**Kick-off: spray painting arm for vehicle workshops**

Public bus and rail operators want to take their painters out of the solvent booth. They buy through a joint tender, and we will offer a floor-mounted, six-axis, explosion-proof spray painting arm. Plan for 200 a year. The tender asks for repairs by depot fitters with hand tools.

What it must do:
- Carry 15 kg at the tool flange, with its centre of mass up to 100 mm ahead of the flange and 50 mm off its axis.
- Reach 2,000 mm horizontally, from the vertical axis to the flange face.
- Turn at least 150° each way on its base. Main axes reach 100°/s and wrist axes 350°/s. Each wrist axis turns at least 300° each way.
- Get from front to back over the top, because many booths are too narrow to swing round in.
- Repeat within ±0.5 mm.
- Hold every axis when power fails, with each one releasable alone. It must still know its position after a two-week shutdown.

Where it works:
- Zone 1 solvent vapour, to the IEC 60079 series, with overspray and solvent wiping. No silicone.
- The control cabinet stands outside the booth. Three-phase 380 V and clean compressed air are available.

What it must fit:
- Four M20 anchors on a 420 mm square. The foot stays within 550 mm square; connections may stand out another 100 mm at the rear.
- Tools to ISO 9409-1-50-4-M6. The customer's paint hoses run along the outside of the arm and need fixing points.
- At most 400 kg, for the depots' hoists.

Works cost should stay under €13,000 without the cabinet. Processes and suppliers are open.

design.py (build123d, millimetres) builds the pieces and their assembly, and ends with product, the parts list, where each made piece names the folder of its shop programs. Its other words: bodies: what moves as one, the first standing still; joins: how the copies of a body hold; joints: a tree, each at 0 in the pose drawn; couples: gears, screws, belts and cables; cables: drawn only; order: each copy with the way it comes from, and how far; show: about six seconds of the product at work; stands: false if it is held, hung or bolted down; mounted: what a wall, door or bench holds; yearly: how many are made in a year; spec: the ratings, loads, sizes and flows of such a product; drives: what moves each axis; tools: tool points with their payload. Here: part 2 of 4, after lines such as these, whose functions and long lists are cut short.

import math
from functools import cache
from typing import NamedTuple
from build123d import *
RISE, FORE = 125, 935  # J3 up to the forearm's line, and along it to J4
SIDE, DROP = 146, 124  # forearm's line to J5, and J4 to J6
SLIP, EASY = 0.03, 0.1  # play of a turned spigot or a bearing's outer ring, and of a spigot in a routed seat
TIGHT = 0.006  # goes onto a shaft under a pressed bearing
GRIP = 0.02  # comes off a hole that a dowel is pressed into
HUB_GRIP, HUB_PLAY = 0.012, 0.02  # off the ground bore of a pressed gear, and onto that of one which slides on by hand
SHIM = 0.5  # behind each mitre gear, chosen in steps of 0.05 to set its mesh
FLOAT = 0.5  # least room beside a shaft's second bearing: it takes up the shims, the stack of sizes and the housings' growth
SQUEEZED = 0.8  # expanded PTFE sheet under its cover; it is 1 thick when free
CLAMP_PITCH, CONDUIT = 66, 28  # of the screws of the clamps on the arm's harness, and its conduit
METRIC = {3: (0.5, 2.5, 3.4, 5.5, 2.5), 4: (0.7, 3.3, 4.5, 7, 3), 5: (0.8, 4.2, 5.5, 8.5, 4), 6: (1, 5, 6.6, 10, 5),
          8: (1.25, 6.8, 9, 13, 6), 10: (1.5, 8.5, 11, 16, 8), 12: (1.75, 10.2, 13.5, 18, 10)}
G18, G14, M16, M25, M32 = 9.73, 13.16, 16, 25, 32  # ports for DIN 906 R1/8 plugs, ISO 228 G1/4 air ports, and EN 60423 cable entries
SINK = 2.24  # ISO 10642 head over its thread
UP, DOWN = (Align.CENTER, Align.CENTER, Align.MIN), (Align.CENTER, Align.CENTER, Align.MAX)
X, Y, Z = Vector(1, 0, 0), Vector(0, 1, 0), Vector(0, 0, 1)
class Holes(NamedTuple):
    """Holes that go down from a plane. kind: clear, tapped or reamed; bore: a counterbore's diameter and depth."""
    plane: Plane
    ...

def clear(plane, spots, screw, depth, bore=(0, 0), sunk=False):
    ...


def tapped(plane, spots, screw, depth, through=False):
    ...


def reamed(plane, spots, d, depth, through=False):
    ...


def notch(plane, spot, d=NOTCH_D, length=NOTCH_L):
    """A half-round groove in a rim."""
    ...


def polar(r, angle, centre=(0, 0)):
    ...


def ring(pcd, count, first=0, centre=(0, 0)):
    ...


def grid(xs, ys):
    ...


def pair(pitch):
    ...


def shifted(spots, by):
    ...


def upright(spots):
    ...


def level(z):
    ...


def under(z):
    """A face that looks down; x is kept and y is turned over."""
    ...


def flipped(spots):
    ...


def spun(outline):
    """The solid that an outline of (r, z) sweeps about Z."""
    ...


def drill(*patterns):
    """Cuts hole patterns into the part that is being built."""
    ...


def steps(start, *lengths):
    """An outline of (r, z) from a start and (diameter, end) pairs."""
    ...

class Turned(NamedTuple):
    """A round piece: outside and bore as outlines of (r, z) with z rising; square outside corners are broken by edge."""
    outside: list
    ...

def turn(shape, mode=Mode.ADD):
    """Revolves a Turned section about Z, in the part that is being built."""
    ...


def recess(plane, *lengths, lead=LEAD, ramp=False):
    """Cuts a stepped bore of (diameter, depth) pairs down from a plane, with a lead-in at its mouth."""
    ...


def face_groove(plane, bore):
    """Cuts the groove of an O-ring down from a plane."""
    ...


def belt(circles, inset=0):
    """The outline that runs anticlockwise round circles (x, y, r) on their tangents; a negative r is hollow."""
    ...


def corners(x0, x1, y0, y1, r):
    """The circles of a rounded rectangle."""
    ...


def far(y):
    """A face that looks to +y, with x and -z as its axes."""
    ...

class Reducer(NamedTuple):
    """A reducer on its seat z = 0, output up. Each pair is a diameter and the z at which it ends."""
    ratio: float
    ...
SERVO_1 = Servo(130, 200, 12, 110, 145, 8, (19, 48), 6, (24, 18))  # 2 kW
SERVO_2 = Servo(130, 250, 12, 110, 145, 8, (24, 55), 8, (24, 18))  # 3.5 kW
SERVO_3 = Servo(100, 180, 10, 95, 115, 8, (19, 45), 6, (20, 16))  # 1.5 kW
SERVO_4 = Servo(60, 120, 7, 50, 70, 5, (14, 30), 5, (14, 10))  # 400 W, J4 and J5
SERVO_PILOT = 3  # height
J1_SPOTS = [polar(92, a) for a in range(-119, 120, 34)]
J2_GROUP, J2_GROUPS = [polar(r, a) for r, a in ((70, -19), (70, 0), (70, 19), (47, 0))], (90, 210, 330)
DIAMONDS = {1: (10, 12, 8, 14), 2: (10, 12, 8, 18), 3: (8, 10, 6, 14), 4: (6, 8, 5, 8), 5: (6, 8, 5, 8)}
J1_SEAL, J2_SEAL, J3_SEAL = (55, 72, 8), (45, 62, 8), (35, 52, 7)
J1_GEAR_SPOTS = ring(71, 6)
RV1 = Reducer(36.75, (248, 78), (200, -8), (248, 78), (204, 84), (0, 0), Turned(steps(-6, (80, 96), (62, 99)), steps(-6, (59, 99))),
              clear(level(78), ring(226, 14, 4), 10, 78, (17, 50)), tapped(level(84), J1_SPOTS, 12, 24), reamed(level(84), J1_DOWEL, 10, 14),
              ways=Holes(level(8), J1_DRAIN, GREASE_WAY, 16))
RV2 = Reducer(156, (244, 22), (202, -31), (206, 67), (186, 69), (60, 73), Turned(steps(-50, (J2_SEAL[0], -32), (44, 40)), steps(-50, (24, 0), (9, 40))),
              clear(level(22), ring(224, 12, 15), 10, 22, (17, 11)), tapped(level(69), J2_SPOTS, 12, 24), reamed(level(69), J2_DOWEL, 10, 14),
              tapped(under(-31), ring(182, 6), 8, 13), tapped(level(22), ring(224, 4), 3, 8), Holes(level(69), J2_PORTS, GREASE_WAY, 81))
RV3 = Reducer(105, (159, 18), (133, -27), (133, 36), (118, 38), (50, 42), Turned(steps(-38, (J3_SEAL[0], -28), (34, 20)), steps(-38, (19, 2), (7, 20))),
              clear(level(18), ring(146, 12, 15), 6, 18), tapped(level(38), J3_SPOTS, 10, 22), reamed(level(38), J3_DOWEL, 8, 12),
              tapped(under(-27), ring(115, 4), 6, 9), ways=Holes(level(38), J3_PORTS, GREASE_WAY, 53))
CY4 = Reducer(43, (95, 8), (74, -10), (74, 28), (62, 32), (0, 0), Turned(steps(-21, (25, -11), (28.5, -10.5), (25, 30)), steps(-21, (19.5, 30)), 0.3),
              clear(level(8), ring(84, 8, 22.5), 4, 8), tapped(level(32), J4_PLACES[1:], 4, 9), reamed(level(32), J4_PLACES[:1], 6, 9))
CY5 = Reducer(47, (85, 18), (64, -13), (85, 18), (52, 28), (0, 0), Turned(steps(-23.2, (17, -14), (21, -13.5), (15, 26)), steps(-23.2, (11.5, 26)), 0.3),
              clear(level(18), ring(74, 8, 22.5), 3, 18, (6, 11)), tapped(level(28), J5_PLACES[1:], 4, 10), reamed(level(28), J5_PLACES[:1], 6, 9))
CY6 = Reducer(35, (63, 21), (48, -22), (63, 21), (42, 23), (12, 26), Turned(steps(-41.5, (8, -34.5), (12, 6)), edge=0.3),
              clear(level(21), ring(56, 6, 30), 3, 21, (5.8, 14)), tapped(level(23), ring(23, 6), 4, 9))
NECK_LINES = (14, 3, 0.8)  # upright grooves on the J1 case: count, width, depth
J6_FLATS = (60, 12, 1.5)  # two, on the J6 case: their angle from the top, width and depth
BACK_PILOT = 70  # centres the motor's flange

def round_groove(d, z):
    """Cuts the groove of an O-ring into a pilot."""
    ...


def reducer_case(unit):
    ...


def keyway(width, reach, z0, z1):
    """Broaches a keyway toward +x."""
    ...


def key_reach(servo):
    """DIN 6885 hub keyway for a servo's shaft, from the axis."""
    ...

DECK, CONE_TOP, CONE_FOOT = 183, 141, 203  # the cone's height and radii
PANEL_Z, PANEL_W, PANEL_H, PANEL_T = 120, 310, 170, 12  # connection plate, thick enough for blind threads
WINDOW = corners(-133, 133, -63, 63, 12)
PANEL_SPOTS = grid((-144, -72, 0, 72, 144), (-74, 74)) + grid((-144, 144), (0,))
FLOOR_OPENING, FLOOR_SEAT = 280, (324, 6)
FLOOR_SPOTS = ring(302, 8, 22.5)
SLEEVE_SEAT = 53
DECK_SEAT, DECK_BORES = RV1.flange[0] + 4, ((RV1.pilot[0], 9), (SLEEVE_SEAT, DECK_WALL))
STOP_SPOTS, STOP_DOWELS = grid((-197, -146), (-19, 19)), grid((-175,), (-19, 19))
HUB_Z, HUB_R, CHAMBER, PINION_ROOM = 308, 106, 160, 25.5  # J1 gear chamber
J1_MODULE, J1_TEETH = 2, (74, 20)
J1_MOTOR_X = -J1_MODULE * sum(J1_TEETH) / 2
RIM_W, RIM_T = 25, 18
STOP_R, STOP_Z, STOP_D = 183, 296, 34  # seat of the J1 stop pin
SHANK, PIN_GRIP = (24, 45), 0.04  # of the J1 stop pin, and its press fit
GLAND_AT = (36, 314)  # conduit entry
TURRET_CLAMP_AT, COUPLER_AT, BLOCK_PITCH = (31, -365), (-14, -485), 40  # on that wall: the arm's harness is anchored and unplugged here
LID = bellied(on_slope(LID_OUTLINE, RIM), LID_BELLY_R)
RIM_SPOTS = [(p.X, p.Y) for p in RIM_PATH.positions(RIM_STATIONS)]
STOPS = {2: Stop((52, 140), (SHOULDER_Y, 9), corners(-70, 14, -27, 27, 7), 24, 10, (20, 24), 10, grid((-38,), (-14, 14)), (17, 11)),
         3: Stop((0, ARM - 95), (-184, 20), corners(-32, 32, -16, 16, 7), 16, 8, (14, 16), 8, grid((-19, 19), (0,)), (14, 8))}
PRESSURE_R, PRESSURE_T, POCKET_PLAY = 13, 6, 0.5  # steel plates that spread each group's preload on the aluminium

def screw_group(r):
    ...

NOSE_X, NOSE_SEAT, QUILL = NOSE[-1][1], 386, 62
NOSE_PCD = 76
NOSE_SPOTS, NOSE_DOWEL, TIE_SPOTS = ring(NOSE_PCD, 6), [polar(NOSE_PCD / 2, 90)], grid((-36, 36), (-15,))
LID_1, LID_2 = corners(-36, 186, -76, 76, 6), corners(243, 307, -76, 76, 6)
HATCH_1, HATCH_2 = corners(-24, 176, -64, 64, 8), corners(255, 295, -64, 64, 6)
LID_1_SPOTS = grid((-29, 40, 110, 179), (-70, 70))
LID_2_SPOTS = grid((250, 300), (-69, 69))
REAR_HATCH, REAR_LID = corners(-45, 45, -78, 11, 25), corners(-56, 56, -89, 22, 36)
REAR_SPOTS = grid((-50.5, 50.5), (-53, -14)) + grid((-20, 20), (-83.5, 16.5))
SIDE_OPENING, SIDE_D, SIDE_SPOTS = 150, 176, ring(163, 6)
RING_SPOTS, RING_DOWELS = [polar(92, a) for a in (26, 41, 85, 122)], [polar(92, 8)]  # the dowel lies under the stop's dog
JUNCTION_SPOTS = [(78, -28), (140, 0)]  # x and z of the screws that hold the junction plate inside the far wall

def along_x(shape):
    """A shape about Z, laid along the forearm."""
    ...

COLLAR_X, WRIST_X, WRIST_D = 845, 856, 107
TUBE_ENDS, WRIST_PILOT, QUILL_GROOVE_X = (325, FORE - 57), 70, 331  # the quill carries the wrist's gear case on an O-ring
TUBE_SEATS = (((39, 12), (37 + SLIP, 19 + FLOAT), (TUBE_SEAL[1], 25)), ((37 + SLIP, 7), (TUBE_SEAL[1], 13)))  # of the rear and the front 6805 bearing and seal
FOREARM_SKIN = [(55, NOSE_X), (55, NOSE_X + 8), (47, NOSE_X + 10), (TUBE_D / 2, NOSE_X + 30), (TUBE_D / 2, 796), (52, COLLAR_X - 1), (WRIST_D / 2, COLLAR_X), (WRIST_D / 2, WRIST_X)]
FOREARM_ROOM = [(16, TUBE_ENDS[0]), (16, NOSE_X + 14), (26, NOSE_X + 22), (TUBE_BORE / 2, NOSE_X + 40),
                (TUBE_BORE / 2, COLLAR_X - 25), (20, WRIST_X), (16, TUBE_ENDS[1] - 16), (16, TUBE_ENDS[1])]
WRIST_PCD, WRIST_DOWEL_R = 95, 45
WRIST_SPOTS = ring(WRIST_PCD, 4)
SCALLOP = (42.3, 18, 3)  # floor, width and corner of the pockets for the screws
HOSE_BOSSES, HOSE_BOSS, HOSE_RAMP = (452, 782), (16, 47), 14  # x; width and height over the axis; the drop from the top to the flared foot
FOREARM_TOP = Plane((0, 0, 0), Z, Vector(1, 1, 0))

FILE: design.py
FOREARM_HOLES = (tapped(under(NOSE_X), ring(NOSE_PCD, 6, 45), 6, 13), reamed(under(NOSE_X), [polar(NOSE_PCD / 2, -45)], 5, 8),
                 clear(level(WRIST_X), WRIST_SPOTS, 6, WRIST_X - COLLAR_X), tapped(FOREARM_TOP.offset(HOSE_BOSS[1]), grid(HOSE_BOSSES, (0,)), 5, 6),
                 reamed(level(WRIST_X), [polar(WRIST_DOWEL_R, 45)], 5 - GRIP, 8))


@cache
def forearm_body():
    with BuildPart() as body:
        turn(Turned(steps(TUBE_ENDS[0], (QUILL - SLIP, NOSE_X)) + FOREARM_SKIN + steps(WRIST_X, (WRIST_PILOT - SLIP, TUBE_ENDS[1]))))
        for x in HOSE_BOSSES:  # their flanks slope enough to leave the sand
            with BuildSketch(FOREARM_TOP.offset(HOSE_BOSS[1])) as top, Locations((x, 0)):
                RectangleRounded(HOSE_BOSS[0], HOSE_BOSS[0], 3)
            with BuildSketch(FOREARM_TOP.offset(HOSE_BOSS[1] - HOSE_RAMP)) as foot, Locations((x, 0)):
                RectangleRounded(HOSE_BOSS[0] + 6 * HOSE_RAMP, HOSE_BOSS[0] + 2.2 * HOSE_RAMP, 3)
            loft([top.sketch, foot.sketch])
    return body.part


def scallop():
    _, wide, corner = SCALLOP
    return belt(corners(COLLAR_X - 55, COLLAR_X, -wide / 2, wide / 2, corner))


def make_forearm():
    with BuildPart() as tube:
        add(forearm_body())
        turn(Turned(FOREARM_ROOM, edge=0), Mode.SUBTRACT)
        recess(under(TUBE_ENDS[0]), *TUBE_SEATS[0])
        recess(level(TUBE_ENDS[1]), *TUBE_SEATS[1])
        round_groove(QUILL, QUILL_GROOVE_X)
        with PolarLocations(0, 4):
            add(Solid.extrude(Plane((SCALLOP[0], 0, 0), Z, X) * scallop(), 20 * X), mode=Mode.SUBTRACT)
        drill(*FOREARM_HOLES)
    return tube.part


# ---------------------------------------------------------------- wrist: each body is a mitred elbow, entered along x and left along y
class Elbow(NamedTuple):
    r: float  # at the mitre
    entry: list  # the entry leg's outline, as (r, distance)
    end: float
    rooms: tuple  # cored radius, and its length along the entry
    unit: Reducer
    ports: tuple  # for grease, in and out: the side (z) and place of each
    way: float = 0  # radius of a core that runs on through the mitre, for a straight driver
    carrier: Reducer = None  # on whose output it sits


MITRE_CUT, CAP_T, CAP_EDGE = 3.5, 5, 2  # the cover's face beyond the axes' crossing
MITRE = Plane(Vector(-1, -1, 0).normalized() * MITRE_CUT, Vector(1, -1, 0), Vector(-1, -1, 0))
J4_SEAT, J5_SEAT, J6_SEAT = 68, 52, 55  # the reducers' flanges, from the crossings
J4_OUT, J5_OUT = SIDE - J4_SEAT - CY4.output[1], DROP - J5_SEAT - CY5.output[1]  # output faces, from the next crossing
WEB, WEB_SPOT = 10, (9.4, 1.5)  # the wall on each of them, and its spot faces for hardened washers
WRIST_1 = Elbow(WRIST_D / 2, [(WRIST_D / 2, FORE - WRIST_X)], J4_SEAT, (33.5, FORE - WRIST_X), CY4, ((1, (42, 0)), (1, (0, 42))))
# A key reaches the set screw of the cross tube's gear through the second body's first port. Its skirt is wide enough to cover J4's screws
WRIST_2 = Elbow(44, [(44, 45), (52, 62), (52, SIDE - J4_SEAT - 1)], J5_SEAT, (30, J4_OUT - WEB), CY5, ((-1, (31, 0)), (-1, (0, 25))), 26.5, CY4)
WRIST_3 = Elbow(36, [(36, 37), (39.5, DROP - J5_SEAT - CY5.flange[1] - 1)], J6_SEAT, (22, J5_OUT - WEB), CY6, ((1, (20, 0)), (-1, (0, 26))), 21.8, CY5)
ENTRY_BORES = {1: [(WRIST_PILOT, 24)],  # in each of the other two a bearing floats, by 1 or more both ways
               2: [(CY4.flange[0] + 2, 12), (CY4.nose[0] + 2, 28), (CY4.output[0], 31), (30 + SLIP, 31 + WEB)],
               3: [(CY5.output[0], 9), (19 + SLIP, 16), (15, 9 + WEB)]}


def entry_face(body):
    return Plane((body.entry[-1][1], 0, 0), Y, X)


def exit_face(body):
    return Plane((0, body.end, 0), X, Y)


def cap_size(body):
    return body.r * math.sqrt(2) - MITRE_CUT, body.r - 0.3


def cap_spots(body):
    """Sunk screws under the paint"""
    a, b = cap_size(body)
    return grid((-round(0.6 * a), round(0.6 * a)), (-round(0.64 * b), round(0.64 * b)))


def wrist_holes(body):
    """For the screws of its entry, its exit and its mitre, and for the dowel that clocks it."""
    if body.carrier:
        inside = body.rooms[1]
        came = clear(Plane((inside, 0, 0), Y, -X), body.carrier.taps.spots, 4, WEB, WEB_SPOT)
        dowel = reamed(Plane((inside + WEB, 0, 0), Y, X), flipped(body.carrier.dowel.spots), DIAMONDS[4 if body.carrier is CY4 else 5][2] - GRIP, WEB, True)
    else:
        came, dowel = tapped(entry_face(body), ring(WRIST_PCD, 4, 45), 6, 13), reamed(entry_face(body), [(0, -WRIST_DOWEL_R)], 5, 8)
    return came, tapped(exit_face(body), body.unit.bolts.spots, 4 if body.unit is CY4 else 3, 10 if body.unit is CY4 else 10.5), tapped(MITRE, cap_spots(body), 3, 6), dowel


def wrist_ports(body):
    return [tapped(Plane((*spot, side * body.r), X, side * Z), [(0, 0)], G18, body.r - body.rooms[0] + 1, True) for side, spot in body.ports]


def wrist_notches(body):
    """The zero marks on its entry and its exit."""
    wide = body.entry[-1][0]
    came, goes = {WRIST_1.r: (None, (-body.r, 0)), WRIST_2.r: ((0, wide), (0, body.r)), WRIST_3.r: ((-wide, 0), (0, -body.r))}[body.r]
    return came and notch(entry_face(body), came), notch(exit_face(body), goes)


def mitred(legs):
    """Two turned legs, along x and y, that meet on their mitre."""
    seam = Plane((0, 0, 0), z_dir=(1, -1, 0))
    first, second = (plane.location * spun([(0, -leg[0][0] - 9), (leg[0][0], -leg[0][0] - 9), *leg, (0, leg[-1][1])]) for plane, leg in zip((Plane.YZ, far(0)), legs))
    return first.split(seam, Keep.TOP) + second.split(seam, Keep.BOTTOM)


def wrist_body(body):
    return mitred((body.entry, [(body.r, body.end)]))


def wrist_room(body):
    room = mitred([[(body.rooms[0], length)] for length in (body.rooms[1], body.end)])
    return room + along_x(spun([(0, -body.r), (body.way, 2 - body.r), (body.way, body.r / 2), (0, body.r / 2)])) if body.way else room


def wrist(body, number):
    with BuildPart() as elbow:
        add(wrist_body(body))
        split(bisect_by=MITRE, keep=Keep.BOTTOM)
        add(wrist_room(body), mode=Mode.SUBTRACT)
        recess(entry_face(body), *ENTRY_BORES[number])
        recess(exit_face(body), (body.unit.pilot[0], 1 - body.unit.pilot[1]))
        drill(*wrist_holes(body), *wrist_ports(body), *filter(None, wrist_notches(body)))
    return elbow.part


def make_wrist_body_1():
    return wrist(WRIST_1, 1)


def make_wrist_body_2():
    return wrist(WRIST_2, 2)


def make_wrist_body_3():
    return wrist(WRIST_3, 3)


def oval(a, b):
    """A four-arc oval of two half axes."""
    reach = (math.hypot(a, b) + a - b) / 2 * math.hypot(a, b)
    cx, cy = a - (a * a + b * b - reach) / a, reach / b - b
    join = Vector(cx, 0) + Vector(cx, cy).normalized() * (a - cx)
    x, y = join.X, join.Y
    return Face(Wire([Edge.make_three_point_arc(*points) for points in (((x, -y), (a, 0), (x, y)), ((x, y), (0, b), (-x, y)), ((-x, y), (-a, 0), (-x, -y)), ((-x, -y), (0, -b), (x, -y)))]))


def cap_holes(body):
    return clear(level(CAP_T), cap_spots(body), 3, CAP_T, sunk=True)


def mitre_cover(body):
    with BuildPart() as cover:
        extrude(oval(*cap_size(body)), CAP_T, dir=Z)
        fillet(cover.edges().group_by(Axis.Z)[-1], CAP_EDGE)
        drill(cap_holes(body))
    return cover.part


def make_mitre_cover_1():
    return mitre_cover(WRIST_1)


def make_mitre_cover_2():
    return mitre_cover(WRIST_2)


def make_mitre_cover_3():
    return mitre_cover(WRIST_3)


# ---------------------------------------------------------------- plates and gaskets
class Plate(NamedTuple):
    """A flat piece: its outline, thickness, openings (outlines) and holes."""
    outline: Face
    thick: float
    openings: list = []
    holes: list = []


def disc(d, at=(0, 0)):
    return Face(Wire.make_circle(d / 2)).moved(Pos(*at))


def plate(flat):
    with BuildPart() as part:
        extrude(flat.outline, flat.thick, dir=Z)
        for opening in flat.openings:
            extrude(opening, flat.thick, dir=Z, mode=Mode.SUBTRACT)
        drill(*flat.holes)
    return part.part


def gasket(outline, opening, spots, screw):
    """Drawn as its cover squeezes it."""
    return Plate(outline, SQUEEZED, [opening], [clear(level(SQUEEZED), spots, screw, SQUEEZED)])


# The connection plate, seen from behind
ENTRIES = [(76, 42), (32, 42), (14, 2)]  # the glands of J1 and J2; of J3 to J6 and the brakes; of the encoders
SENSOR_AT = (-68, 50)  # the purge switches have a socket of their own
STRIP_AT, STRIP, STRIP_PITCH = (62, -46), (108, 22, 24), 98
BOARD_AT, BOARD, BOARD_SPOTS = (-50, -13), (96, 54, 1.6), grid((-43, 43), (-22, 22))  # it stands upright, with its two cell holders toward the hatch
BOARD_CORNER, BOARD_HOLE, BOARD_PLUGS = 2, 3.2, grid((38, -38), (-4,))  # from the cabinet, and to the encoders
CELL_YS, CELL_PEGS = (-15, 15), (2.64, 23.24, 6)  # Keystone 2460 holders: their two pegs' holes, and the x and y of those from a holder's middle
CELL_HATCH, CELL_LID, CELL_SPOTS = corners(-27, 27, -35, 35, 6), corners(-39, 39, -47, 47, 6), grid((-33, 33), (-41, 41))
MANIFOLD_AT, MANIFOLD, PORT_PITCH, PORT_SLOT = (-112, 0), (36, 118, 26), 22, 22.4
MANIFOLD_SPOTS, PORT_SPOTS = upright(pair(106)), [(0, PORT_PITCH * (1.5 - k)) for k in range(4)]  # inlet, outlet, and the reference lines of the two pressure switches
EARTH_AT, STRAP_AT = (122, 6), (130, -45)  # inside, and outside for the strap to the base
STANDOFF, HARNESS_POST, ELBOW_POST = (3, 5.5, 10, 6), (6, 10, 100, 6), (5, 8, 15, 8)  # thread, across flats, length and stud
HARNESS_AT, HARNESS_BORE, POST_SPOTS = (40, -14), 46, grid((-52, 52), (-9,))
TEST_PORT = (-50, 0)  # purge test plug in the elbow's side cover
MANIFOLD_OUTLINE = belt(corners(-MANIFOLD[0] / 2, MANIFOLD[0] / 2, -MANIFOLD[1] / 2, MANIFOLD[1] / 2, 3))
PORT_OPENING = belt([(x, y, PORT_SLOT / 2) for x, y in PORT_SPOTS[::3]])
STRIP_SPOTS = pair(STRIP_PITCH)
PANEL_OUTLINE = belt(corners(-PANEL_W / 2, PANEL_W / 2, -PANEL_H / 2, PANEL_H / 2, 8))
PANEL = Plate(PANEL_OUTLINE, PANEL_T, [belt(CELL_HATCH).moved(Pos(*BOARD_AT)), PORT_OPENING.moved(Pos(*MANIFOLD_AT))],
              [clear(level(PANEL_T), PANEL_SPOTS, 6, PANEL_T), tapped(level(PANEL_T), shifted(MANIFOLD_SPOTS, MANIFOLD_AT) + shifted(CELL_SPOTS, BOARD_AT), 4, 7), tapped(level(PANEL_T), ENTRIES, M25, PANEL_T, True),
               tapped(level(PANEL_T), [SENSOR_AT], M16, PANEL_T, True), tapped(level(PANEL_T), [STRAP_AT], 5, 8.2),
               *[tapped(under(0), flipped(spots), screw, depth) for spots, screw, depth in
                 ((shifted(upright(BOARD_SPOTS), BOARD_AT), 3, 7), (shifted(STRIP_SPOTS, STRIP_AT), 4, 7.5), ([EARTH_AT], 5, 8.2), (shifted(flipped(POST_SPOTS), HARNESS_AT), 6, 7.5))]])
PANEL_GASKET = gasket(PANEL_OUTLINE, belt(WINDOW), PANEL_SPOTS, 6)
MANIFOLD_GASKET = gasket(MANIFOLD_OUTLINE, PORT_OPENING, MANIFOLD_SPOTS, 4)
FLOOR_D, FLOOR_T = FLOOR_SEAT[0] - 2, 4
FLOOR_COVER = Plate(disc(FLOOR_D), FLOOR_T, holes=[clear(level(FLOOR_T), FLOOR_SPOTS, 5, FLOOR_T, sunk=True)])
FLOOR_GASKET = gasket(disc(FLOOR_D), disc(FLOOR_OPENING), FLOOR_SPOTS, 5)
TURRET_GASKET = gasket(belt(LID, 2), belt(LID, RIM_W), RIM_SPOTS, 6)
LID_T, GEAR_LID_T, SIDE_T = 4, 8, 8
MOTOR_LID = Plate(belt(LID_1), LID_T, holes=[clear(level(LID_T), LID_1_SPOTS, 4, LID_T, sunk=True)])
LID_GASKET = gasket(belt(LID_1), belt(HATCH_1), LID_1_SPOTS, 4)
GEAR_LID = Plate(belt(LID_2), GEAR_LID_T, holes=[clear(level(GEAR_LID_T), LID_2_SPOTS, 5, GEAR_LID_T, sunk=True)])
GEAR_LID_GASKET = gasket(belt(LID_2), belt(HATCH_2), LID_2_SPOTS, 5)
REAR_COVER = Plate(belt(REAR_LID), LID_T, holes=[clear(level(LID_T), REAR_SPOTS, 4, LID_T, sunk=True)])
REAR_GASKET = gasket(belt(REAR_LID), belt(REAR_HATCH), REAR_SPOTS, 4)
SIDE_COVER = Plate(disc(SIDE_D), SIDE_T, holes=[clear(level(SIDE_T), SIDE_SPOTS, 5, SIDE_T), tapped(level(SIDE_T), [TEST_PORT], 8, SIDE_T, True)])
SIDE_GASKET = gasket(disc(SIDE_D), disc(SIDE_OPENING), SIDE_SPOTS, 5)
BATTERY_COVER = Plate(belt(CELL_LID), LID_T, holes=[clear(level(LID_T), CELL_SPOTS, 4, LID_T)])
BATTERY_GASKET = gasket(belt(CELL_LID), belt(CELL_HATCH), CELL_SPOTS, 4)
SHOULDER_RING = Plate(disc(RV2.flange[0]), 3, [disc(RV2.nose[0] + 0.6)], [clear(level(3), RV2.cap.spots, 3, 3, sunk=True)])
PRESSURE_PLATE = Plate(screw_group(PRESSURE_R), PRESSURE_T, holes=[clear(level(PRESSURE_T), J2_GROUP, 12, PRESSURE_T)])
# The junction plate in the elbow carries the clamp, the terminal strip and the encoders' distributor at which the arm's harness ends
JUNCTION_T, JUNCTION_CLAMP_AT, JUNCTION_STRIP_AT, DISTRIBUTOR_AT = 10, (45, 0), (120, -49), (136, 21)
JUNCTION = Plate(belt([(45, -33, 7), (0, -RISE, -94), (114, -100, 6), (128, -100, 6), (164, 8, 6), (164, 34, 6), (45, 33, 7)]), JUNCTION_T, holes=[
    tapped(level(JUNCTION_T), spots, screw, JUNCTION_T, True) for spots, screw in
    ((JUNCTION_SPOTS, 5), (shifted(upright(pair(CLAMP_PITCH)), JUNCTION_CLAMP_AT), 6), (shifted(upright(STRIP_SPOTS), JUNCTION_STRIP_AT) + shifted(pair(BLOCK_PITCH), DISTRIBUTOR_AT), 4))])


def make_connection_plate():
    return plate(PANEL)


def make_connection_gasket():
    return plate(PANEL_GASKET)


def make_battery_cover():
    return plate(BATTERY_COVER)


def make_battery_gasket():
    return plate(BATTERY_GASKET)


def make_manifold_gasket():
    return plate(MANIFOLD_GASKET)


def make_floor_cover():
    return plate(FLOOR_COVER)


def make_floor_gasket():
    return plate(FLOOR_GASKET)


def make_turret_gasket():
    return plate(TURRET_GASKET)


def make_motor_lid():
    return plate(MOTOR_LID)


def make_lid_gasket():
    return plate(LID_GASKET)


def make_gear_lid():
    return plate(GEAR_LID)


def make_gear_lid_gasket():
    return plate(GEAR_LID_GASKET)


def make_rear_cover():
    return plate(REAR_COVER)


def make_rear_gasket():
    return plate(REAR_GASKET)


def make_side_cover():
    return plate(SIDE_COVER)


def make_side_gasket():
    return plate(SIDE_GASKET)


def make_shoulder_ring():
    return plate(SHOULDER_RING)


def make_pressure_plate():
    return plate(PRESSURE_PLATE)


def make_junction_plate():
    return plate(JUNCTION)


def make_battery_board():
    d, x, y = CELL_PEGS
    holes = [disc(BOARD_HOLE, at) for at in BOARD_SPOTS] + [disc(d, (way * x, middle + way * y)) for middle in CELL_YS for way in (1, -1)]
    return plate(Plate(belt(corners(-BOARD[0] / 2, BOARD[0] / 2, -BOARD[1] / 2, BOARD[1] / 2, BOARD_CORNER)), BOARD[2], holes))


# ---------------------------------------------------------------- milled pieces
MANIFOLD_BLOCK = Plate(MANIFOLD_OUTLINE, MANIFOLD[2],
                       holes=[tapped(level(MANIFOLD[2]), PORT_SPOTS, G14, MANIFOLD[2], True), clear(level(MANIFOLD[2]), MANIFOLD_SPOTS, 4, MANIFOLD[2], (8, 6))])
STOP_FOOT, STOP_BLADE, STOP_HEIGHTS = corners(-208, -132, -30, 30, 5), corners(-208, -164, -7, 7, 3), (14, 31)
STOP_BLOCK = Plate(belt(STOP_FOOT), STOP_HEIGHTS[0], holes=[clear(level(STOP_HEIGHTS[0]), STOP_SPOTS, 8, STOP_HEIGHTS[0], (14, 8)), reamed(level(STOP_HEIGHTS[0]), STOP_DOWELS, 12 + SLIP, STOP_HEIGHTS[0], True)])
STOP_NOTCH = notch(level(STOP_HEIGHTS[0]), (STOP_FOOT[1][0] + STOP_FOOT[1][2], 0))
PIN_ROOT = 1  # radius at the foot of a screwed stop pin
BUFFER_GRIP = 0.5  # on the blade or pin that carries it
J1_BUFFER = Plate(belt(corners(-212, -160, -17, 17, 4)), STOP_HEIGHTS[1] - STOP_HEIGHTS[0], [belt(STOP_BLADE, BUFFER_GRIP / 2)])

# J1 motor plate, from the turret's hub up: steel, since it lies under the output screws
J1_PLATE_T, J1_PLATE_SPIGOT, PINION_HOLE = 20, 3, 50
TURRET_STRIP_AT, GREASE_AT, TURRET_EARTH_AT = (65, 0), (30, 58), (-14, -66)
CABLE_NOTCH = disc(34, (GLAND_AT[0], -94))
J1_PLATE_HULL = belt([(0, 0, HUB_R - 2), (J1_MOTOR_X - 53, 53, 12), (J1_MOTOR_X - 53, -53, 12)])
J1_PLATE = Plate(J1_PLATE_HULL - CABLE_NOTCH, J1_PLATE_T, holes=[
    clear(level(J1_PLATE_T), J1_SPOTS, 12, J1_PLATE_T), tapped(level(J1_PLATE_T), shifted(SERVO_1.spots, (J1_MOTOR_X, 0)), 8, 15),
    tapped(level(J1_PLATE_T), [(TURRET_STRIP_AT[0], x) for x, _ in STRIP_SPOTS], 4, 9), tapped(level(J1_PLATE_T), [GREASE_AT], 8, J1_PLATE_T + J1_PLATE_SPIGOT, True),
    tapped(level(J1_PLATE_T), [TURRET_EARTH_AT], 5, 9), tapped(level(J1_PLATE_T), upright(flipped(POST_SPOTS)), 6, 9)])
J1_PLATE_BORES = ((Plane((J1_MOTOR_X, 0, J1_PLATE_T)), (SERVO_1.pilot, SERVO_PILOT + 1), (PINION_HOLE, J1_PLATE_T + J1_PLATE_SPIGOT)),
                  (level(J1_PLATE_T), (J1_SEAL[1], J1_SEAL[2] + 1), (J1_SEAL[0] + 3, J1_PLATE_T + J1_PLATE_SPIGOT)))  # the seal is changed from above

# Wrist gear case: x and y are the elbow's y and z. It is centred on the forearm's quill, and its three motors close it behind
SPUR_MODULE, SPUR_W = 1, 8
SPUR_TEETH, SPUR_WAYS = {4: (53, 28), 5: (48, 28), 6: (43, 30)}, {4: -90, 5: 146, 6: 35}  # the gears shrink rearward, so each passes the pinions before its own
MOTOR_X, GEAR_X, CASE_T, CASE_BOSS = 278, 288, 45.5, (70, 61)
CASE_STEP = (-65, 28)  # y and z from which it gives way to the housing's floor
MOTOR_SPOTS = {n: polar(SPUR_MODULE * sum(SPUR_TEETH[n]) / 2, way) for n, way in SPUR_WAYS.items()}
MOTOR_SCREWS = {n: shifted(SERVO_4.spots, at) for n, at in MOTOR_SPOTS.items()}  # the two nearest the middle go through the floor, and end 3 short of the gears
MOTOR_RING, FLANGE_RING = SERVO_4.pilot + 2, BACK_PILOT + 6  # bores of the O-rings under a wrist motor, and on the motor flanges of J2 and J3
GEAR_CASE = Plate(belt([(-25, -65.5, 6), (25, -65.5, 6), (56, -4, 6), (56, 46, 6), (-56, 46, 6), (-56, -4, 6)]), CASE_T,
                  holes=[tapped(under(0), flipped(sum(MOTOR_SCREWS.values(), [])), 5, 10.5), clear(under(0), flipped(TIE_SPOTS), 6, CASE_T)])
GEAR_ROOM = (level(CASE_BOSS[1]), (QUILL, MOTOR_X + CASE_BOSS[1] - TUBE_ENDS[0]), (57, 30), (52, 40), (47, 53.5))
PINION_ROOMS = [(Plane((*at, 0), X, -Z), (SERVO_4.pilot, SERVO_PILOT + 1), (35, 41.5)) for at in MOTOR_SPOTS.values()]
CASE_PORTS = tapped(far(GEAR_CASE.outline.bounding_box().max.Y), [(MOTOR_SPOTS[n][0], -12) for n in (5, 6)], G18, 15, True)  # under the gear lid

# The ring over the J3 reducer's screws is centred on its flange, and screwed down through two lugs. The arm's pin passes over them, and meets a dog that stands on the ring's face
RING_D, RING_H, RING_LUG_R, RING_LUGS, LUG_ROOT = 176, 31, 102, ((-3, 48), (78, 130)), 5.5
DOG_WAY, DOG_H, DOG = 8, 15, corners(78, 99, -13, 13, 3)  # its angle from the forearm, height and outline
LUG_GROOVE = (14, 20, 2)  # along their rims: from, to and depth
RING_BORES = ((RV3.flange[0] + EASY, 25.5), (RV3.nose[0] + 1.5, RING_H))
RING_HOLES, RING_PINS = clear(level(RING_H), RING_SPOTS, 6, RING_H, (11, 7)), reamed(under(0), flipped(RING_DOWELS), 8, 15)
RING_NOTCH = notch(level(RING_H), (0, RING_BORES[1][0] / 2))
J3_BUFFER = Plate(belt(corners(74, 103, -21, 21, 4)), DOG_H, [belt(DOG, BUFFER_GRIP / 2)])

# Split clamps: x across, y up from the parting, z along the cables. Two screws draw each cap down on a rubber insert, which grips them fast
CLAMP_L, CLAMP_W, CLAMP_H, CLAMP_EAR, CLAMP_BORE, CLAMP_ARCH, CLAMP_EDGE = 86, 20, 22, 9, 34, 22.5, 2
BRACKET_L, BRACKET_EAR, BRACKET_ARCH, BRACKET_PITCH = 122, 18, 28, 76  # at each end of the length that J1 twists
INSERT_LIP, INSERT_FAT, INSERT_GRIP = 3, 1.03, 0.5  # an insert's flanges, its size over the clamp's bore, and what comes off each cable's hole
RISERS = {"J1 and J2": (13, (-10.5, 8)), "elbow": (13, (-10.5, -8)), "J1 encoder": (5, (2, 17)), "J2 encoder": (5, (10, 13)), "elbow encoders": (8, (14, -4)), "air": (8, (6, -13)),
          "earth": (4, (3, 2))}  # diameter and place in the inserts of J1
ARM_LEADS = {"power": (13, (-6, 1)), "encoders": (8, (6, -8)), "air": (8, (8, 2))}  # and in those at both ends of the conduit


def saddle(length, ear, bore, arch=0):
    """The outline of half a clamp; with a negative ear it is the lower half."""
    with BuildSketch() as outline:
        with Locations((0, abs(ear) / 2)):
            RectangleRounded(length, abs(ear), 3)
        if arch:
            Circle(arch)
            split(bisect_by=Plane.XZ, keep=Keep.BOTTOM)
            fillet(outline.vertices().filter_by(lambda v: abs(v.X) < arch and abs(v.Y - abs(ear)) < 0.1), 5.5)
        Circle(bore / 2, mode=Mode.SUBTRACT)
    return outline.face().rotate(Axis.Z, 180 * (ear < 0))


CLAMP_SPOTS, BRACKET_SPOTS = (shifted(pair(pitch), (0, -CLAMP_W / 2)) for pitch in (CLAMP_PITCH, BRACKET_PITCH))
CLAMP_BASE = Plate(saddle(CLAMP_L, -CLAMP_H, CLAMP_BORE), CLAMP_W, holes=[clear(far(0), CLAMP_SPOTS, 6, CLAMP_H)])
CLAMP_CAP = Plate(saddle(CLAMP_L, CLAMP_EAR, CLAMP_BORE, CLAMP_ARCH), CLAMP_W, holes=[clear(far(CLAMP_EAR), CLAMP_SPOTS, 6, CLAMP_EAR)])
BRACKET = Plate(saddle(BRACKET_L, -BRACKET_EAR, HARNESS_BORE, BRACKET_ARCH), CLAMP_W, holes=[clear(level(CLAMP_W), POST_SPOTS, 6, CLAMP_W), tapped(far(0), BRACKET_SPOTS, 6, BRACKET_EAR, True)])
BRACKET_CAP = Plate(saddle(BRACKET_PITCH + 16, CLAMP_EAR, HARNESS_BORE, BRACKET_ARCH), CLAMP_W, holes=[clear(far(CLAMP_EAR), BRACKET_SPOTS, 6, CLAMP_EAR)])


def make_air_manifold():
    return plate(MANIFOLD_BLOCK)


def make_stop_block():
    with BuildPart() as block:
        add(plate(STOP_BLOCK))
        extrude(belt(STOP_BLADE), STOP_HEIGHTS[1], dir=Z)
        drill(STOP_NOTCH)
    return block.part


def stop_pin(stop):
    d, length = stop.pin
    with BuildPart() as pin:
        extrude(belt(stop.foot), stop.thick, dir=Z)
        turn(Turned(steps(1, (d, stop.thick + length))))
        fillet(pin.faces().filter_by(Plane.XY).sort_by(Axis.Z)[1].inner_wires()[0].edges(), PIN_ROOT)
        drill(stop.bolts)
    return pin.part


def make_j2_stop_pin():
    return stop_pin(STOPS[2])


def make_j3_stop_pin():
    return stop_pin(STOPS[3])


def make_j1_stop_buffer():
    return plate(J1_BUFFER)


def make_j3_stop_buffer():
    return plate(J3_BUFFER)


def make_j1_motor_plate():
    with BuildPart() as part:
        extrude(J1_PLATE.outline, J1_PLATE_T, dir=Z)
        turn(Turned(steps(-J1_PLATE_SPIGOT, (CHAMBER - EASY, 1))))
        for plane, *bores in J1_PLATE_BORES:
            recess(plane, *bores)
        drill(*J1_PLATE.holes)
    return part.part


def make_wrist_gear_case():
    with BuildPart() as case:
        add(plate(GEAR_CASE))
        turn(Turned(steps(CASE_T - 1, CASE_BOSS)))
        with Locations((0, *CASE_STEP)):
            Box(2 * CASE_T, CASE_T, CASE_T, align=(Align.CENTER, Align.MAX, Align.MIN), mode=Mode.SUBTRACT)
        recess(*GEAR_ROOM, lead=1)
        for plane, *bores in PINION_ROOMS:
            recess(plane, *bores, lead=0.3)
            face_groove(plane, MOTOR_RING)
        drill(CASE_PORTS)
    return case.part


def ring_outline(root=LUG_ROOT):
    with BuildSketch() as outline:
        Circle(RING_D / 2)
        for a0, a1 in RING_LUGS:
            with BuildLine():
                arc = CenterArc((0, 0), RING_LUG_R, a0, a1 - a0)
                Polyline(arc @ 1, (0, 0), arc @ 0)
            make_face()
        fillet(outline.vertices().filter_by(lambda v: math.hypot(v.X, v.Y) > RING_LUG_R - 1), 2)
        fillet(outline.vertices().filter_by(lambda v: abs(math.hypot(v.X, v.Y) - RING_D / 2) < 0.01), root)
    return outline.face()

def make_elbow_ring():
    low, high, deep = LUG_GROOVE
    with BuildPart() as part:
        extrude(ring_outline(), RING_H, dir=Z)
        extrude(level(RING_H) * belt(DOG).rotate(Axis.Z, DOG_WAY), DOG_H, dir=Z)
        recess(under(0), *RING_BORES)
        turn(Turned(*[steps(low, (2 * r, high)) for r in (RING_LUG_R + 1, RING_LUG_R - deep)], 0), Mode.SUBTRACT)
        drill(RING_HOLES, RING_PINS, RING_NOTCH)
    return part.part


def make_clamp_base():
    return plate(CLAMP_BASE)


@cache
def make_clamp_cap():
    with BuildPart() as cap:
        extrude(CLAMP_CAP.outline, CLAMP_W, dir=Z)
        fillet(cap.edges().filter_by(Plane.XY), CLAMP_EDGE)
        drill(*CLAMP_CAP.holes)
    return cap.part


def make_harness_bracket():
    return plate(BRACKET)


def make_harness_cap():
    return plate(BRACKET_CAP)


# ---------------------------------------------------------------- turned pieces
SLEEVE_Z = DECK - DECK_BORES[0][1]
SLEEVE = Turned(steps(-22, (SLEEVE_SEAT + 0.08, 0), (58, 2.5), (J1_SEAL[0], 152)), steps(-22, (46, 152)))
BUSH = Turned(steps(-14, (2 * SLEEVE.bore[0][0] + 0.08, 0), (52, 3)), [(22, -14), (21, -11), (21, 1), (21.6, 2.4), (23, 3)])  # keeps the harness off each rim of the sleeve
# J1's stop pin: a pressed shank, a collar and a nose. A buffer takes a slow run-in; at full speed the pin bends before the iron round it gives, and is drawn out downward
J1_PIN = Turned(steps(-SHANK[1], (SHANK[0] + PIN_GRIP, 0), (STOP_D, 36), (28, 52)), edge=1)
J1_PIN_TAP = tapped(level(52), [(0, 0)], M16, 24)  # M16 x 1.5, for the puller
J2_BUFFER = Turned(*[steps(0, (d, 22)) for d in (44, STOPS[2].pin[0] - BUFFER_GRIP)], PIN_ROOT)
J2_FLANGE_T, J3_FLANGE_T = 24, 16


def motor_flange(unit, servo, thick, d, seal, bore=(0, 0)):
    """Between a reducer's back (z = thick) and its motor (z = 0): section and holes. Its lip seal and O-ring shut the grease in."""
    return (Turned(steps(0, (d, thick), (BACK_PILOT - SLIP, thick + 3)), steps(0, (servo.pilot, SERVO_PILOT + 1), (seal[1], SERVO_PILOT + 2 + seal[2]), (seal[0] + 3, thick + 3))),
            clear(under(0), unit.back.spots, unit.back.d, thick, bore), tapped(under(0), servo.spots, servo.screw, thick, True))


J2_FLANGE, J3_FLANGE = motor_flange(RV2, SERVO_2, J2_FLANGE_T, 198, J2_SEAL), motor_flange(RV3, SERVO_3, J3_FLANGE_T, 131, J3_SEAL, (11, 3))
TOOL_T, TOOL_FLOOR = 15, 8.5  # the face is ISO 9409-1-50-4-M6, for a spigot 6 long
TOOL_FLANGE = (Turned(steps(0, (66, 9), (63, TOOL_T)), steps(0, (CY6.spigot[0], TOOL_FLOOR), (31.5, TOOL_T))), clear(level(TOOL_FLOOR), CY6.taps.spots, 4, TOOL_FLOOR, (7.5, 4.2)),
               tapped(level(TOOL_T), ring(50, 4, 45), 6, 9), reamed(level(TOOL_T), [(25, 0)], 6, 8))
TOOL_NOTCH = notch(level(TOOL_T), (0, -32), 8, 9)  # the zero mark of J6


def turned(shape, *holes):
    with BuildPart() as part:
        turn(shape)
        drill(*holes)
    return part.part


def make_cable_sleeve():
    return turned(SLEEVE)


def make_sleeve_bush():
    return turned(BUSH)


def make_j1_stop_pin():
    return turned(J1_PIN, J1_PIN_TAP)


def make_j2_stop_buffer():
    return turned(J2_BUFFER)


def grooved(flange, thick):
    with BuildPart() as part:
        add(turned(*flange))
        face_groove(level(thick), FLANGE_RING)
    return part.part


def make_j2_motor_flange():
    return grooved(J2_FLANGE, J2_FLANGE_T)


def make_j3_motor_flange():
    return grooved(J3_FLANGE, J3_FLANGE_T)


def make_tool_flange():
    return turned(*TOOL_FLANGE, TOOL_NOTCH)


# ---------------------------------------------------------------- gears and shafts, which run in grease
PRESSURE, BACKLASH = math.radians(20), 0.1
MITRE_MODULE, TIP_RELIEF = 2.5, 0.05
GAP_PHASE = 90  # their first gap lies a quarter of a pitch from the key, so a pair meshes when its keys face each other


class Size(NamedTuple):
    """One of the three nested drives. Lengths run from the crossing of the axes."""
    bore: float
    stock: tuple  # the shaft between its ends, and its bore
    key: tuple  # width, length, depth in the shaft
    key_at: float
    end: float  # of the shaft
    shoulder: float
    teeth: int
    face: float
    hub: list  # the mitre gear behind its teeth
    seat: list  # and its recess for the next smaller drive
    grub: tuple = ()  # thread, length and place of the set screw on its key
    tight: float = 0  # the nested bearings are a push fit, so each comes off with the gear round it

    @property
    def journal(self):
        return self.bore + self.tight


# Every mitre gear slides on its key, so that its shim is changed by hand: an end screw holds the inner ones, and a set screw the others
INNER = Size(8, (10, 0), (2, 6, 1.2), 16.8, 13.5, 27.5, 12, 6, [(22, 19), (12, 20)], [])
MIDDLE = Size(17, (18, 12), (3, 8, 1.5), 33.2, 28.8, 46.5, 18, 7, [(28, 37), (22, 37.5)], [(22 + SLIP, INNER.shoulder + FLOAT)], (3, 4, 34))
OUTER = Size(25, (28, 20), (3, 8, 1.5), 52, 47, 64, 24, 8, [(38, 55.5), (30, 56.5)], [(30 + SLIP, 45)], (4, 5, 51), TIGHT)
KEY_WAY = Holes(Plane((30, 0, MIDDLE.grub[2]), Y, X), [(0, 0)], 3, 16)  # through the outer gear's hub to the middle gear's set screw
FRONTS = {INNER.teeth: 13, MIDDLE.teeth: 20, OUTER.teeth: 27}
END_TAP = (3, 9)  # holds each nest of gears and bearings together; its screw pulls on a washer's rim and a circlip, so it is tightened to 0.3 N m and locked


def hub_reach(size):
    return size.bore / 2 + size.key[0] - size.key[2] + 0.2


def half_gap(module, pitch, r):
    """Half the angle of an involute tooth gap at radius r."""
    involute = lambda a: math.tan(a) - a
    return (math.pi * module / 4 + BACKLASH / 2) / pitch - involute(PRESSURE) + involute(math.acos(min(pitch * math.cos(PRESSURE) / r, 1)))


def flank_radii(module, pitch):
    """Root, foot, middle and top of a flank."""
    foot, top = max(pitch * math.cos(PRESSURE), pitch - module), pitch + 1.1 * module
    return pitch - 1.25 * module, foot, (foot + top) / 2, top


def gap_wire(point, module, pitch):
    """One tooth gap; point(r, side) places its corners."""
    root, foot, middle, top = flank_radii(module, pitch)
    edges = [Edge.make_line(point(root, 1), point(root, -1))]
    for side in (1, -1):
        edges += [Edge.make_line(point(root, side), point(foot, side)), Edge.make_three_point_arc(*[point(r, side) for r in (foot, middle, top)]),
                  Edge.make_line(point(top, side), point(top + module, 0))]
    return Wire(edges)


def mitre_point(size, r, side, distance):
    """A point of the flank, at radius r of the back cone, carried along its ray to that distance from the apex."""
    cone = MITRE_MODULE * size.teeth / math.sqrt(2)
    relief = TIP_RELIEF * (max(r - cone, 0) / MITRE_MODULE) ** 2 / r
    angle, out = side * (half_gap(MITRE_MODULE, cone, r) + relief) * math.sqrt(2), r / math.sqrt(2)
    ray = Vector(out * math.cos(angle), out * math.sin(angle), MITRE_MODULE * size.teeth - out)
    return ray * (distance / ray.dot(Vector(1, 0, 1).normalized()))


def mitre_blank(size):
    r, tooth, front = MITRE_MODULE * size.teeth / 2, MITRE_MODULE / math.sqrt(2), FRONTS[size.teeth]
    small, back = 1 - size.face / (r * math.sqrt(2)), min(2 * r - size.hub[0][0] / 2, r + 2 * tooth + 0.5)
    outside = [(2 * small * r - front, front), (small * (r + tooth), small * (r - tooth)), (r + tooth, r - tooth), (2 * r - back, back)] + steps(back, *size.hub)
    return Turned([p for k, p in enumerate(outside) if p not in outside[:k]], steps(front, *size.seat, (size.bore + HUB_PLAY, size.hub[-1][1])), 0)


def grub_hole(size):
    (screw, _, z), r = size.grub, size.hub[0][0] / 2
    return tapped(Plane((r, 0, z), Y, X), [(0, 0)], screw, r - size.bore / 2 + 0.5, True)


def mitre_gear(size):
    cone = MITRE_MODULE * size.teeth / math.sqrt(2)
    gap = Solid.make_loft([gap_wire(lambda r, side: mitre_point(size, r, side, distance), MITRE_MODULE, cone) for distance in (cone - size.face - 1, cone + 1)], ruled=True)
    with BuildPart() as gear:
        turn(mitre_blank(size))
        with PolarLocations(0, size.teeth, GAP_PHASE / size.teeth):
            add(gap, mode=Mode.SUBTRACT)
        keyway(size.key[0], hub_reach(size), 0, size.hub[-1][1])
        if size.grub:
            drill(grub_hole(size), *[KEY_WAY] * (size is OUTER))
    return gear.part


@cache
def make_inner_mitre_gear():
    return mitre_gear(INNER)


@cache
def make_middle_mitre_gear():
    return mitre_gear(MIDDLE)


@cache
def make_outer_mitre_gear():
    return mitre_gear(OUTER)


class Spur(NamedTuple):
    module: float
    teeth: int
    face: tuple  # from and to
    blank: Turned
    key: tuple = None  # keyway's width and reach
    holes: tuple = ()


def spur(module, teeth, start, low, high, hubs, bores, key=None, holes=()):
    """hubs: the (diameter, end) pairs before the teeth, and after them."""
    return Spur(module, teeth, (low, high), Turned(steps(start, *hubs[0], (module * (teeth + 2), high), *hubs[1]), steps(start, *bores), 0.3), key, holes)


def set_screw(z, screw, hub, bore):
    return (tapped(Plane((0, hub / 2, z), X, Y), [(0, 0)], screw, (hub - bore) / 2 + 1, True),)


def pinion(n):
    """On a wrist motor, from the motor's face."""
    high, bore, hub = GEAR_X - MOTOR_X + SPUR_AT[n] + SPUR_W, SERVO_4.shaft[0], 24
    return spur(SPUR_MODULE, SPUR_TEETH[n][1], SERVO_PILOT + 1, high - SPUR_W, high, ([(hub, high - SPUR_W)], []), [(bore, high)], (SERVO_4.key, key_reach(SERVO_4)), set_screw(8, 4, hub, bore))


def wrist_spur(n, size, fit, hubs, seat=()):
    low = SPUR_AT[n]
    return spur(SPUR_MODULE, SPUR_TEETH[n][0], low, low, low + SPUR_W, ([], hubs), [*seat, (size.bore + fit, hubs[-1][1])], (size.key[0], hub_reach(size)))


SPUR_AT = {6: 2, 5: 12, 4: 22}  # the three stages, from GEAR_X
INNER_SPUR = wrist_spur(6, INNER, HUB_PLAY, [(12, 12)])
MIDDLE_SPUR = wrist_spur(5, MIDDLE, -HUB_GRIP, [(28, 29), (22, 30)], [(22 + SLIP, 19 + FLOAT)])
OUTER_SPUR = wrist_spur(4, OUTER, -HUB_GRIP, [(36, 48), (30, 49)], [(30 + SLIP, 37 + FLOAT)])
PINIONS = {n: pinion(n) for n in SPUR_AT}
J1_GEAR_Z, J1_GEAR_W, J1_MOTOR_Z = DECK + 96, 14, HUB_Z + J1_PLATE_T
J1_GEAR = spur(J1_MODULE, J1_TEETH[0], 0, 0, J1_GEAR_W, ([], []), [(62, J1_GEAR_W)], holes=(clear(level(J1_GEAR_W), J1_GEAR_SPOTS, 5, J1_GEAR_W),))
J1_PINION = spur(J1_MODULE, J1_TEETH[1], SERVO_PILOT + 1, 34, 50, ([(33, 34)], []), [(SERVO_1.shaft[0], 50)], (SERVO_1.key, key_reach(SERVO_1)), set_screw(14, 6, 33, SERVO_1.shaft[0]))


def spur_gear(gear):
    pitch = gear.module * gear.teeth / 2
    point = lambda r, side: Vector(*polar(r, math.degrees(side * half_gap(gear.module, pitch, r))), gear.face[0])
    with BuildPart() as part:
        turn(gear.blank)
        with PolarLocations(0, gear.teeth, start_angle=180 / gear.teeth):
            add(Solid.extrude(Face(gap_wire(point, gear.module, pitch)), Z * (gear.face[1] - gear.face[0])), mode=Mode.SUBTRACT)
        if gear.key:
            keyway(*gear.key, gear.blank.bore[0][1], gear.blank.bore[-1][1])
        drill(*gear.holes)
    return part.part


def make_j1_centre_gear():
    return spur_gear(J1_GEAR)


def make_j1_pinion():
    return spur_gear(J1_PINION)


def make_j4_pinion():
    return spur_gear(PINIONS[4])


def make_j5_pinion():
    return spur_gear(PINIONS[5])


def make_j6_pinion():
    return spur_gear(PINIONS[6])


def make_inner_spur_gear():
    return spur_gear(INNER_SPUR)


def make_middle_spur_gear():
    return spur_gear(MIDDLE_SPUR)


def make_outer_spur_gear():
    return spur_gear(OUTER_SPUR)


CLIP, CLIP_GROOVE = 0.8, (7.6, 0.9)  # DIN 471 for an 8 shaft
STEADY, STEADY_DRILL = (12 + SLIP, 110), 11.8  # reamed into each end of the middle shaft: two MR128 there keep the inner one from whirling
COLLAR, COLLAR_SEAT = (12, 2), 6  # on the drop shaft, and the length of the bearing's seat beside it
SEAL_TRACK = (27.9, 10)  # plunge ground behind each shoulder of the outer shaft


class Shaft(NamedTuple):
    """z runs from the crossing at its first mitre gear; both keys lie toward +x."""
    size: Size
    far: tuple  # its other shoulder, key and end
    collar: float = 0  # where a bearing on its full diameter is pressed against one
    steadies: bool = False
    sealed: bool = False

    @property
    def grooves(self):
        """A plain ground bar has circlips for shoulders: where their grooves begin."""
        return [self.size.shoulder + CLIP - CLIP_GROOVE[1], self.far[0] - CLIP] * (self.size.stock[0] == self.size.bore)

    @property
    def blank(self):
        size, (shoulder, _, end) = self.size, self.far
        d, bore = size.stock
        if self.grooves:
            return Turned(steps(size.end, *[step for z in self.grooves for step in ((d, z), (CLIP_GROOVE[0], z + CLIP_GROOVE[1]))], (d, end)), [], 0.3)
        middle = steps(size.shoulder, (d, shoulder))
        if self.collar:
            seat_end = self.collar + COLLAR_SEAT
            middle = steps(size.shoulder, (d - 0.2, self.collar - COLLAR[1]), (COLLAR[0], self.collar), (d + TIGHT, seat_end)) + steps(seat_end + 1, (d - 0.2, shoulder))
        if self.sealed:
            track, length = SEAL_TRACK
            middle = steps(size.shoulder, (track, size.shoulder + length), (d, shoulder - length), (track, shoulder))
        wide, deep = STEADY
        bores = [(wide, size.end + deep), (STEADY_DRILL, size.end + deep + 1), (bore, end - deep - 1), (STEADY_DRILL, end - deep), (wide, end)] if self.steadies else [(bore, end)] * bool(bore)
        return Turned(steps(size.end, (size.journal, size.shoulder)) + middle + steps(shoulder, (size.journal, end)), steps(size.end, *bores), 0.3)

    @property
    def ground(self):
        """The seats of its gears, bearings and seals: diameter, from and to."""
        size, (shoulder, _, end), (track, length) = self.size, self.far, SEAL_TRACK
        return [*[(size.journal, size.end, size.shoulder), (size.journal, shoulder, end)] * (not self.grooves), *[(size.stock[0] + TIGHT, self.collar, self.collar + COLLAR_SEAT)] * bool(self.collar),
                *[(track, size.shoulder, size.shoulder + length), (track, shoulder - length, shoulder)] * self.sealed]

    @property
    def keys(self):
        return self.size.key_at, self.far[1]

    @property
    def taps(self):
        return [] if self.size.stock[1] else [tapped(plane, [(0, 0)], *END_TAP) for plane in (under(self.size.end), level(self.far[2]))]


def mirrored(size, span):
    return span - size.shoulder, span - size.key_at, span - size.end


REAR = FORE - GEAR_X  # from the wrist's first crossing
INNER_SHAFT = Shaft(INNER._replace(stock=(INNER.bore, 0)), (REAR - 19, REAR - 6.5, REAR - 2.5))
MIDDLE_SHAFT = Shaft(MIDDLE._replace(stock=(MIDDLE.stock[0], 11)), (REAR - 38.5, REAR - 25, REAR - 20.5), steadies=True)
OUTER_SHAFT = Shaft(OUTER, (REAR - 56, REAR - 44, REAR - 39), sealed=True)
CROSS_SHAFT, CROSS_TUBE = Shaft(INNER, mirrored(INNER, SIDE)), Shaft(MIDDLE, mirrored(MIDDLE, SIDE))
DROP_SHAFT = Shaft(INNER, (DROP - INNER.hub[-1][1] - SHIM, *mirrored(INNER, DROP)[1:]), DROP - J5_OUT + 2 * FLOAT)


def key_outline(size):
    width, length, _ = size.key
    return belt([(way * (length - width) / 2, 0, width / 2) for way in (-1, 1)])


def key_plane(size, z):
    """The floor of a keyseat."""
    return Plane((size.bore / 2 - size.key[2], 0, z), Z, X)


def keyseats(size, *zs):
    for z in zs:
        extrude(key_plane(size, z) * key_outline(size), size.key[0], dir=X, mode=Mode.SUBTRACT)


def shaft(spec):
    with BuildPart() as part:
        turn(spec.blank)
        keyseats(spec.size, *spec.keys)
        drill(*spec.taps)
    return part.part


def make_inner_shaft():
    return shaft(INNER_SHAFT)


def make_middle_shaft():
    return shaft(MIDDLE_SHAFT)


def make_outer_shaft():
    return shaft(OUTER_SHAFT)


def make_cross_shaft():
    return shaft(CROSS_SHAFT)


def make_cross_tube():
    return shaft(CROSS_TUBE)


def make_drop_shaft():
    return shaft(DROP_SHAFT)


# ---------------------------------------------------------------- standard parts and units
BEARINGS = {"MR128": (8, 12, 3.5), "608": (8, 22, 7), "6800": (10, 19, 5), "6903": (17, 30, 7), "6805": (25, 37, 7)}
SUNK_KEYS = {3: 2, 4: 2.5, 5: 3}
WASHERS = {3: (3.2, 12, 0.8), 4: (4.3, 9, 0.8), 10: (10.5, 25, 4), 12: (13, 20, 2)}  # NF E 25-514 L; hardened ISO 7089 and DIN 7349, on aluminium; hardened DIN 433, on steel
SHIMS = {"Inner": (INNER.bore, 14, SHIM), "Middle": (MIDDLE.bore, 24, SHIM), "Outer": (OUTER.bore, 30, SHIM)}
SUPPORT = (MIDDLE.bore, 24, 1.5)  # DIN 988 S: a full abutment for each 6903 on its tube's low shoulder
BACKING = (16, 22, FLOAT)  # DIN 988: fills the float behind a 608 that locates its shaft
SPACER = (6.3, 14, 12)  # stands the clamp off the turret's wall, so that the leads have room to bend
PLUG_L = 8
LUG_T = 1
GLAND_OUT, GLAND_D, GLAND_BORE, GLAND_THREAD = 10, 36, 26, 10
ELBOW_FITTING, FITTING_WAY = (79, 30), Vector(0.53, 0.7, 0.48).normalized()  # its two legs, and the second one's way
SWIVEL = (8, 30, 14)  # height of the collar on that fitting's fixed part, and diameter and length of the spigot that it turns on
ENTRY_L, BLOCK, BLOCK_SOCKET = 36, (64, 26, 18), 8
BLOCK_HOLES = clear(level(BLOCK[2]), pair(BLOCK_PITCH), 4, BLOCK[2], (7.5, 4))
COUPLER_SOCKETS = [(Plane((way * BLOCK[0] / 2, 0, BLOCK[2] / 2), Z, way * X), 14) for way in (-1, 1)]
DISTRIBUTOR_SOCKETS = COUPLER_SOCKETS[:1] + [(Plane((x, y, BLOCK[2])), 10) for x, y in grid((-7, 7), (-7, 7))]
CY6_END = tapped(under(CY6.shaft.outside[0][1]), [(0, 0)], *END_TAP)


def hexagon(across, z, depth, mode=Mode.ADD):
    extrude(level(z) * Face(Wire.make_polygon([(*p, 0) for p in ring(across / math.cos(math.pi / 6), 6)])), depth, dir=Z, mode=mode)


@cache
def make_cap_screw(d, length):
    """ISO 4762"""
    with BuildPart() as screw:
        turn(Turned([(0.4 * d, -length), (d / 2, 0.1 * d - length), (d / 2, 0), *steps(0, (METRIC[d][3], 0.9 * d)), (METRIC[d][3] / 2 - 0.1 * d, d)], edge=0))
        hexagon(METRIC[d][4], d, -0.55 * d, Mode.SUBTRACT)
    return screw.part


@cache
def make_sunk_screw(d, length):
    """ISO 10642"""
    with BuildPart() as screw:
        turn(Turned([(0.4 * d, -length), (d / 2, 0.1 * d - length), (d / 2, (1 - SINK) * d / 2), (SINK * d / 2, 0)], edge=0))
        hexagon(SUNK_KEYS[d], 0, -0.44 * d, Mode.SUBTRACT)
    return screw.part


@cache
def make_set_screw(d, length):
    """ISO 4026"""
    with BuildPart() as screw:
        turn(Turned([(0.35 * d, -length), (d / 2, 0.15 * d - length), (d / 2, 0)], edge=0))
        hexagon(d / 2, 0, -0.4 * d, Mode.SUBTRACT)
    return screw.part


@cache
def make_dowel(d, length):
    """ISO 2338"""
    return turned(Turned(steps(0, (d, length)), edge=0.08 * d))


def make_diamond_pin(d, head, shank_d, shank):
    """Its head is relieved along x, toward the spigot."""
    land = 0.35 * d
    with BuildPart() as pin:
        turn(Turned(steps(-head, (d - HUB_PLAY, 0)) + steps(0, (shank_d, shank)), edge=0.08 * d))
        with BuildSketch():
            Rectangle(d + 1, d + 1)
            Polygon(*[(way * x, way * y) for way in (1, -1) for x, y in ((land / 2, -d / 2), (land, 0), (land / 2, d / 2))], align=None, mode=Mode.SUBTRACT)
        extrude(amount=-head, mode=Mode.SUBTRACT)
    return pin.part


@cache
def make_washer(screw):
    hole, d, thick = WASHERS[screw]
    return turned(Turned(steps(0, (d, thick)), steps(0, (hole, thick)), 0))


@cache
def make_shim(bore, d, thick):
    """DIN 988"""
    return turned(Turned(steps(0, (d, thick)), steps(0, (bore + 0.08, thick)), 0))


@cache
def make_circlip():
    """DIN 471"""
    r = CLIP_GROOVE[0] / 2
    with BuildPart() as clip:
        with BuildSketch():
            with Locations((0, 0.3)):
                Circle(r + 1.2)
            with Locations((0, -r - 0.6)):
                RectangleRounded(6.6, 3.8, 1)
                Rectangle(1.8, 2 * r, mode=Mode.SUBTRACT)
            Circle(r, mode=Mode.SUBTRACT)
            with Locations(*grid((-2.1, 2.1), (-r - 1.3,))):
                Circle(0.6, mode=Mode.SUBTRACT)
        extrude(amount=CLIP)
    return clip.part


@cache
def make_key(width, length):
    """DIN 6885 A"""
    with BuildPart() as key:
        with BuildSketch():
            SlotOverall(length, width)
        extrude(amount=width)
    return key.part


@cache
def make_inner_ring(name):
    d, outside, wide = BEARINGS[name]
    return turned(Turned(steps(0, (d + 0.32 * (outside - d), wide)), steps(0, (d, wide)), 0))


@cache
def make_outer_ring(name):
    d, outside, wide = BEARINGS[name]
    shield, land = d + 0.32 * (outside - d) + 0.1, d + 0.75 * (outside - d)
    return turned(Turned(steps(0, (outside, wide)), steps(0, (land, 0.3), (shield, wide - 0.3), (land, wide)), 0))


def make_o_ring(bore, cord):
    with BuildPart() as o_ring:
        Torus((bore + cord) / 2, cord / 2)
    return o_ring.part


def make_shaft_seal(d, outside, wide):
    """Its lip looks down, to the grease."""
    r, wall = d / 2, wide / 4
    with BuildPart() as seal:
        add(spun([(r - 0.1, wall), (r + wall, wall / 4), (r + 1.75 * wall, wall / 4), (r + 1.75 * wall, wide - wall),
                  (outside / 2 - wall, wide - wall), (outside / 2 - wall, 0), (outside / 2, 0), (outside / 2, wide), (r + wall / 2, wide)]))
    return seal.part


def make_j1_case():
    count, wide, deep = NECK_LINES
    with BuildPart() as case:
        add(reducer_case(RV1))
        with Locations((0, 0, 1)), PolarLocations(RV1.flange[0] / 2, count, 4 + 180 / count):
            Box(2 * deep, wide, RV1.flange[1] - 2, align=UP, mode=Mode.SUBTRACT)
    return case.part


def make_j6_case():
    (angle, wide, deep), (d, high) = J6_FLATS, CY6.flange
    with BuildPart() as case:
        add(reducer_case(CY6))
        with Locations((0, 0, high / 2)), PolarLocations(d / 2, 2, angle):
            Box(2 * deep, d / 2, wide, mode=Mode.SUBTRACT)
    return case.part
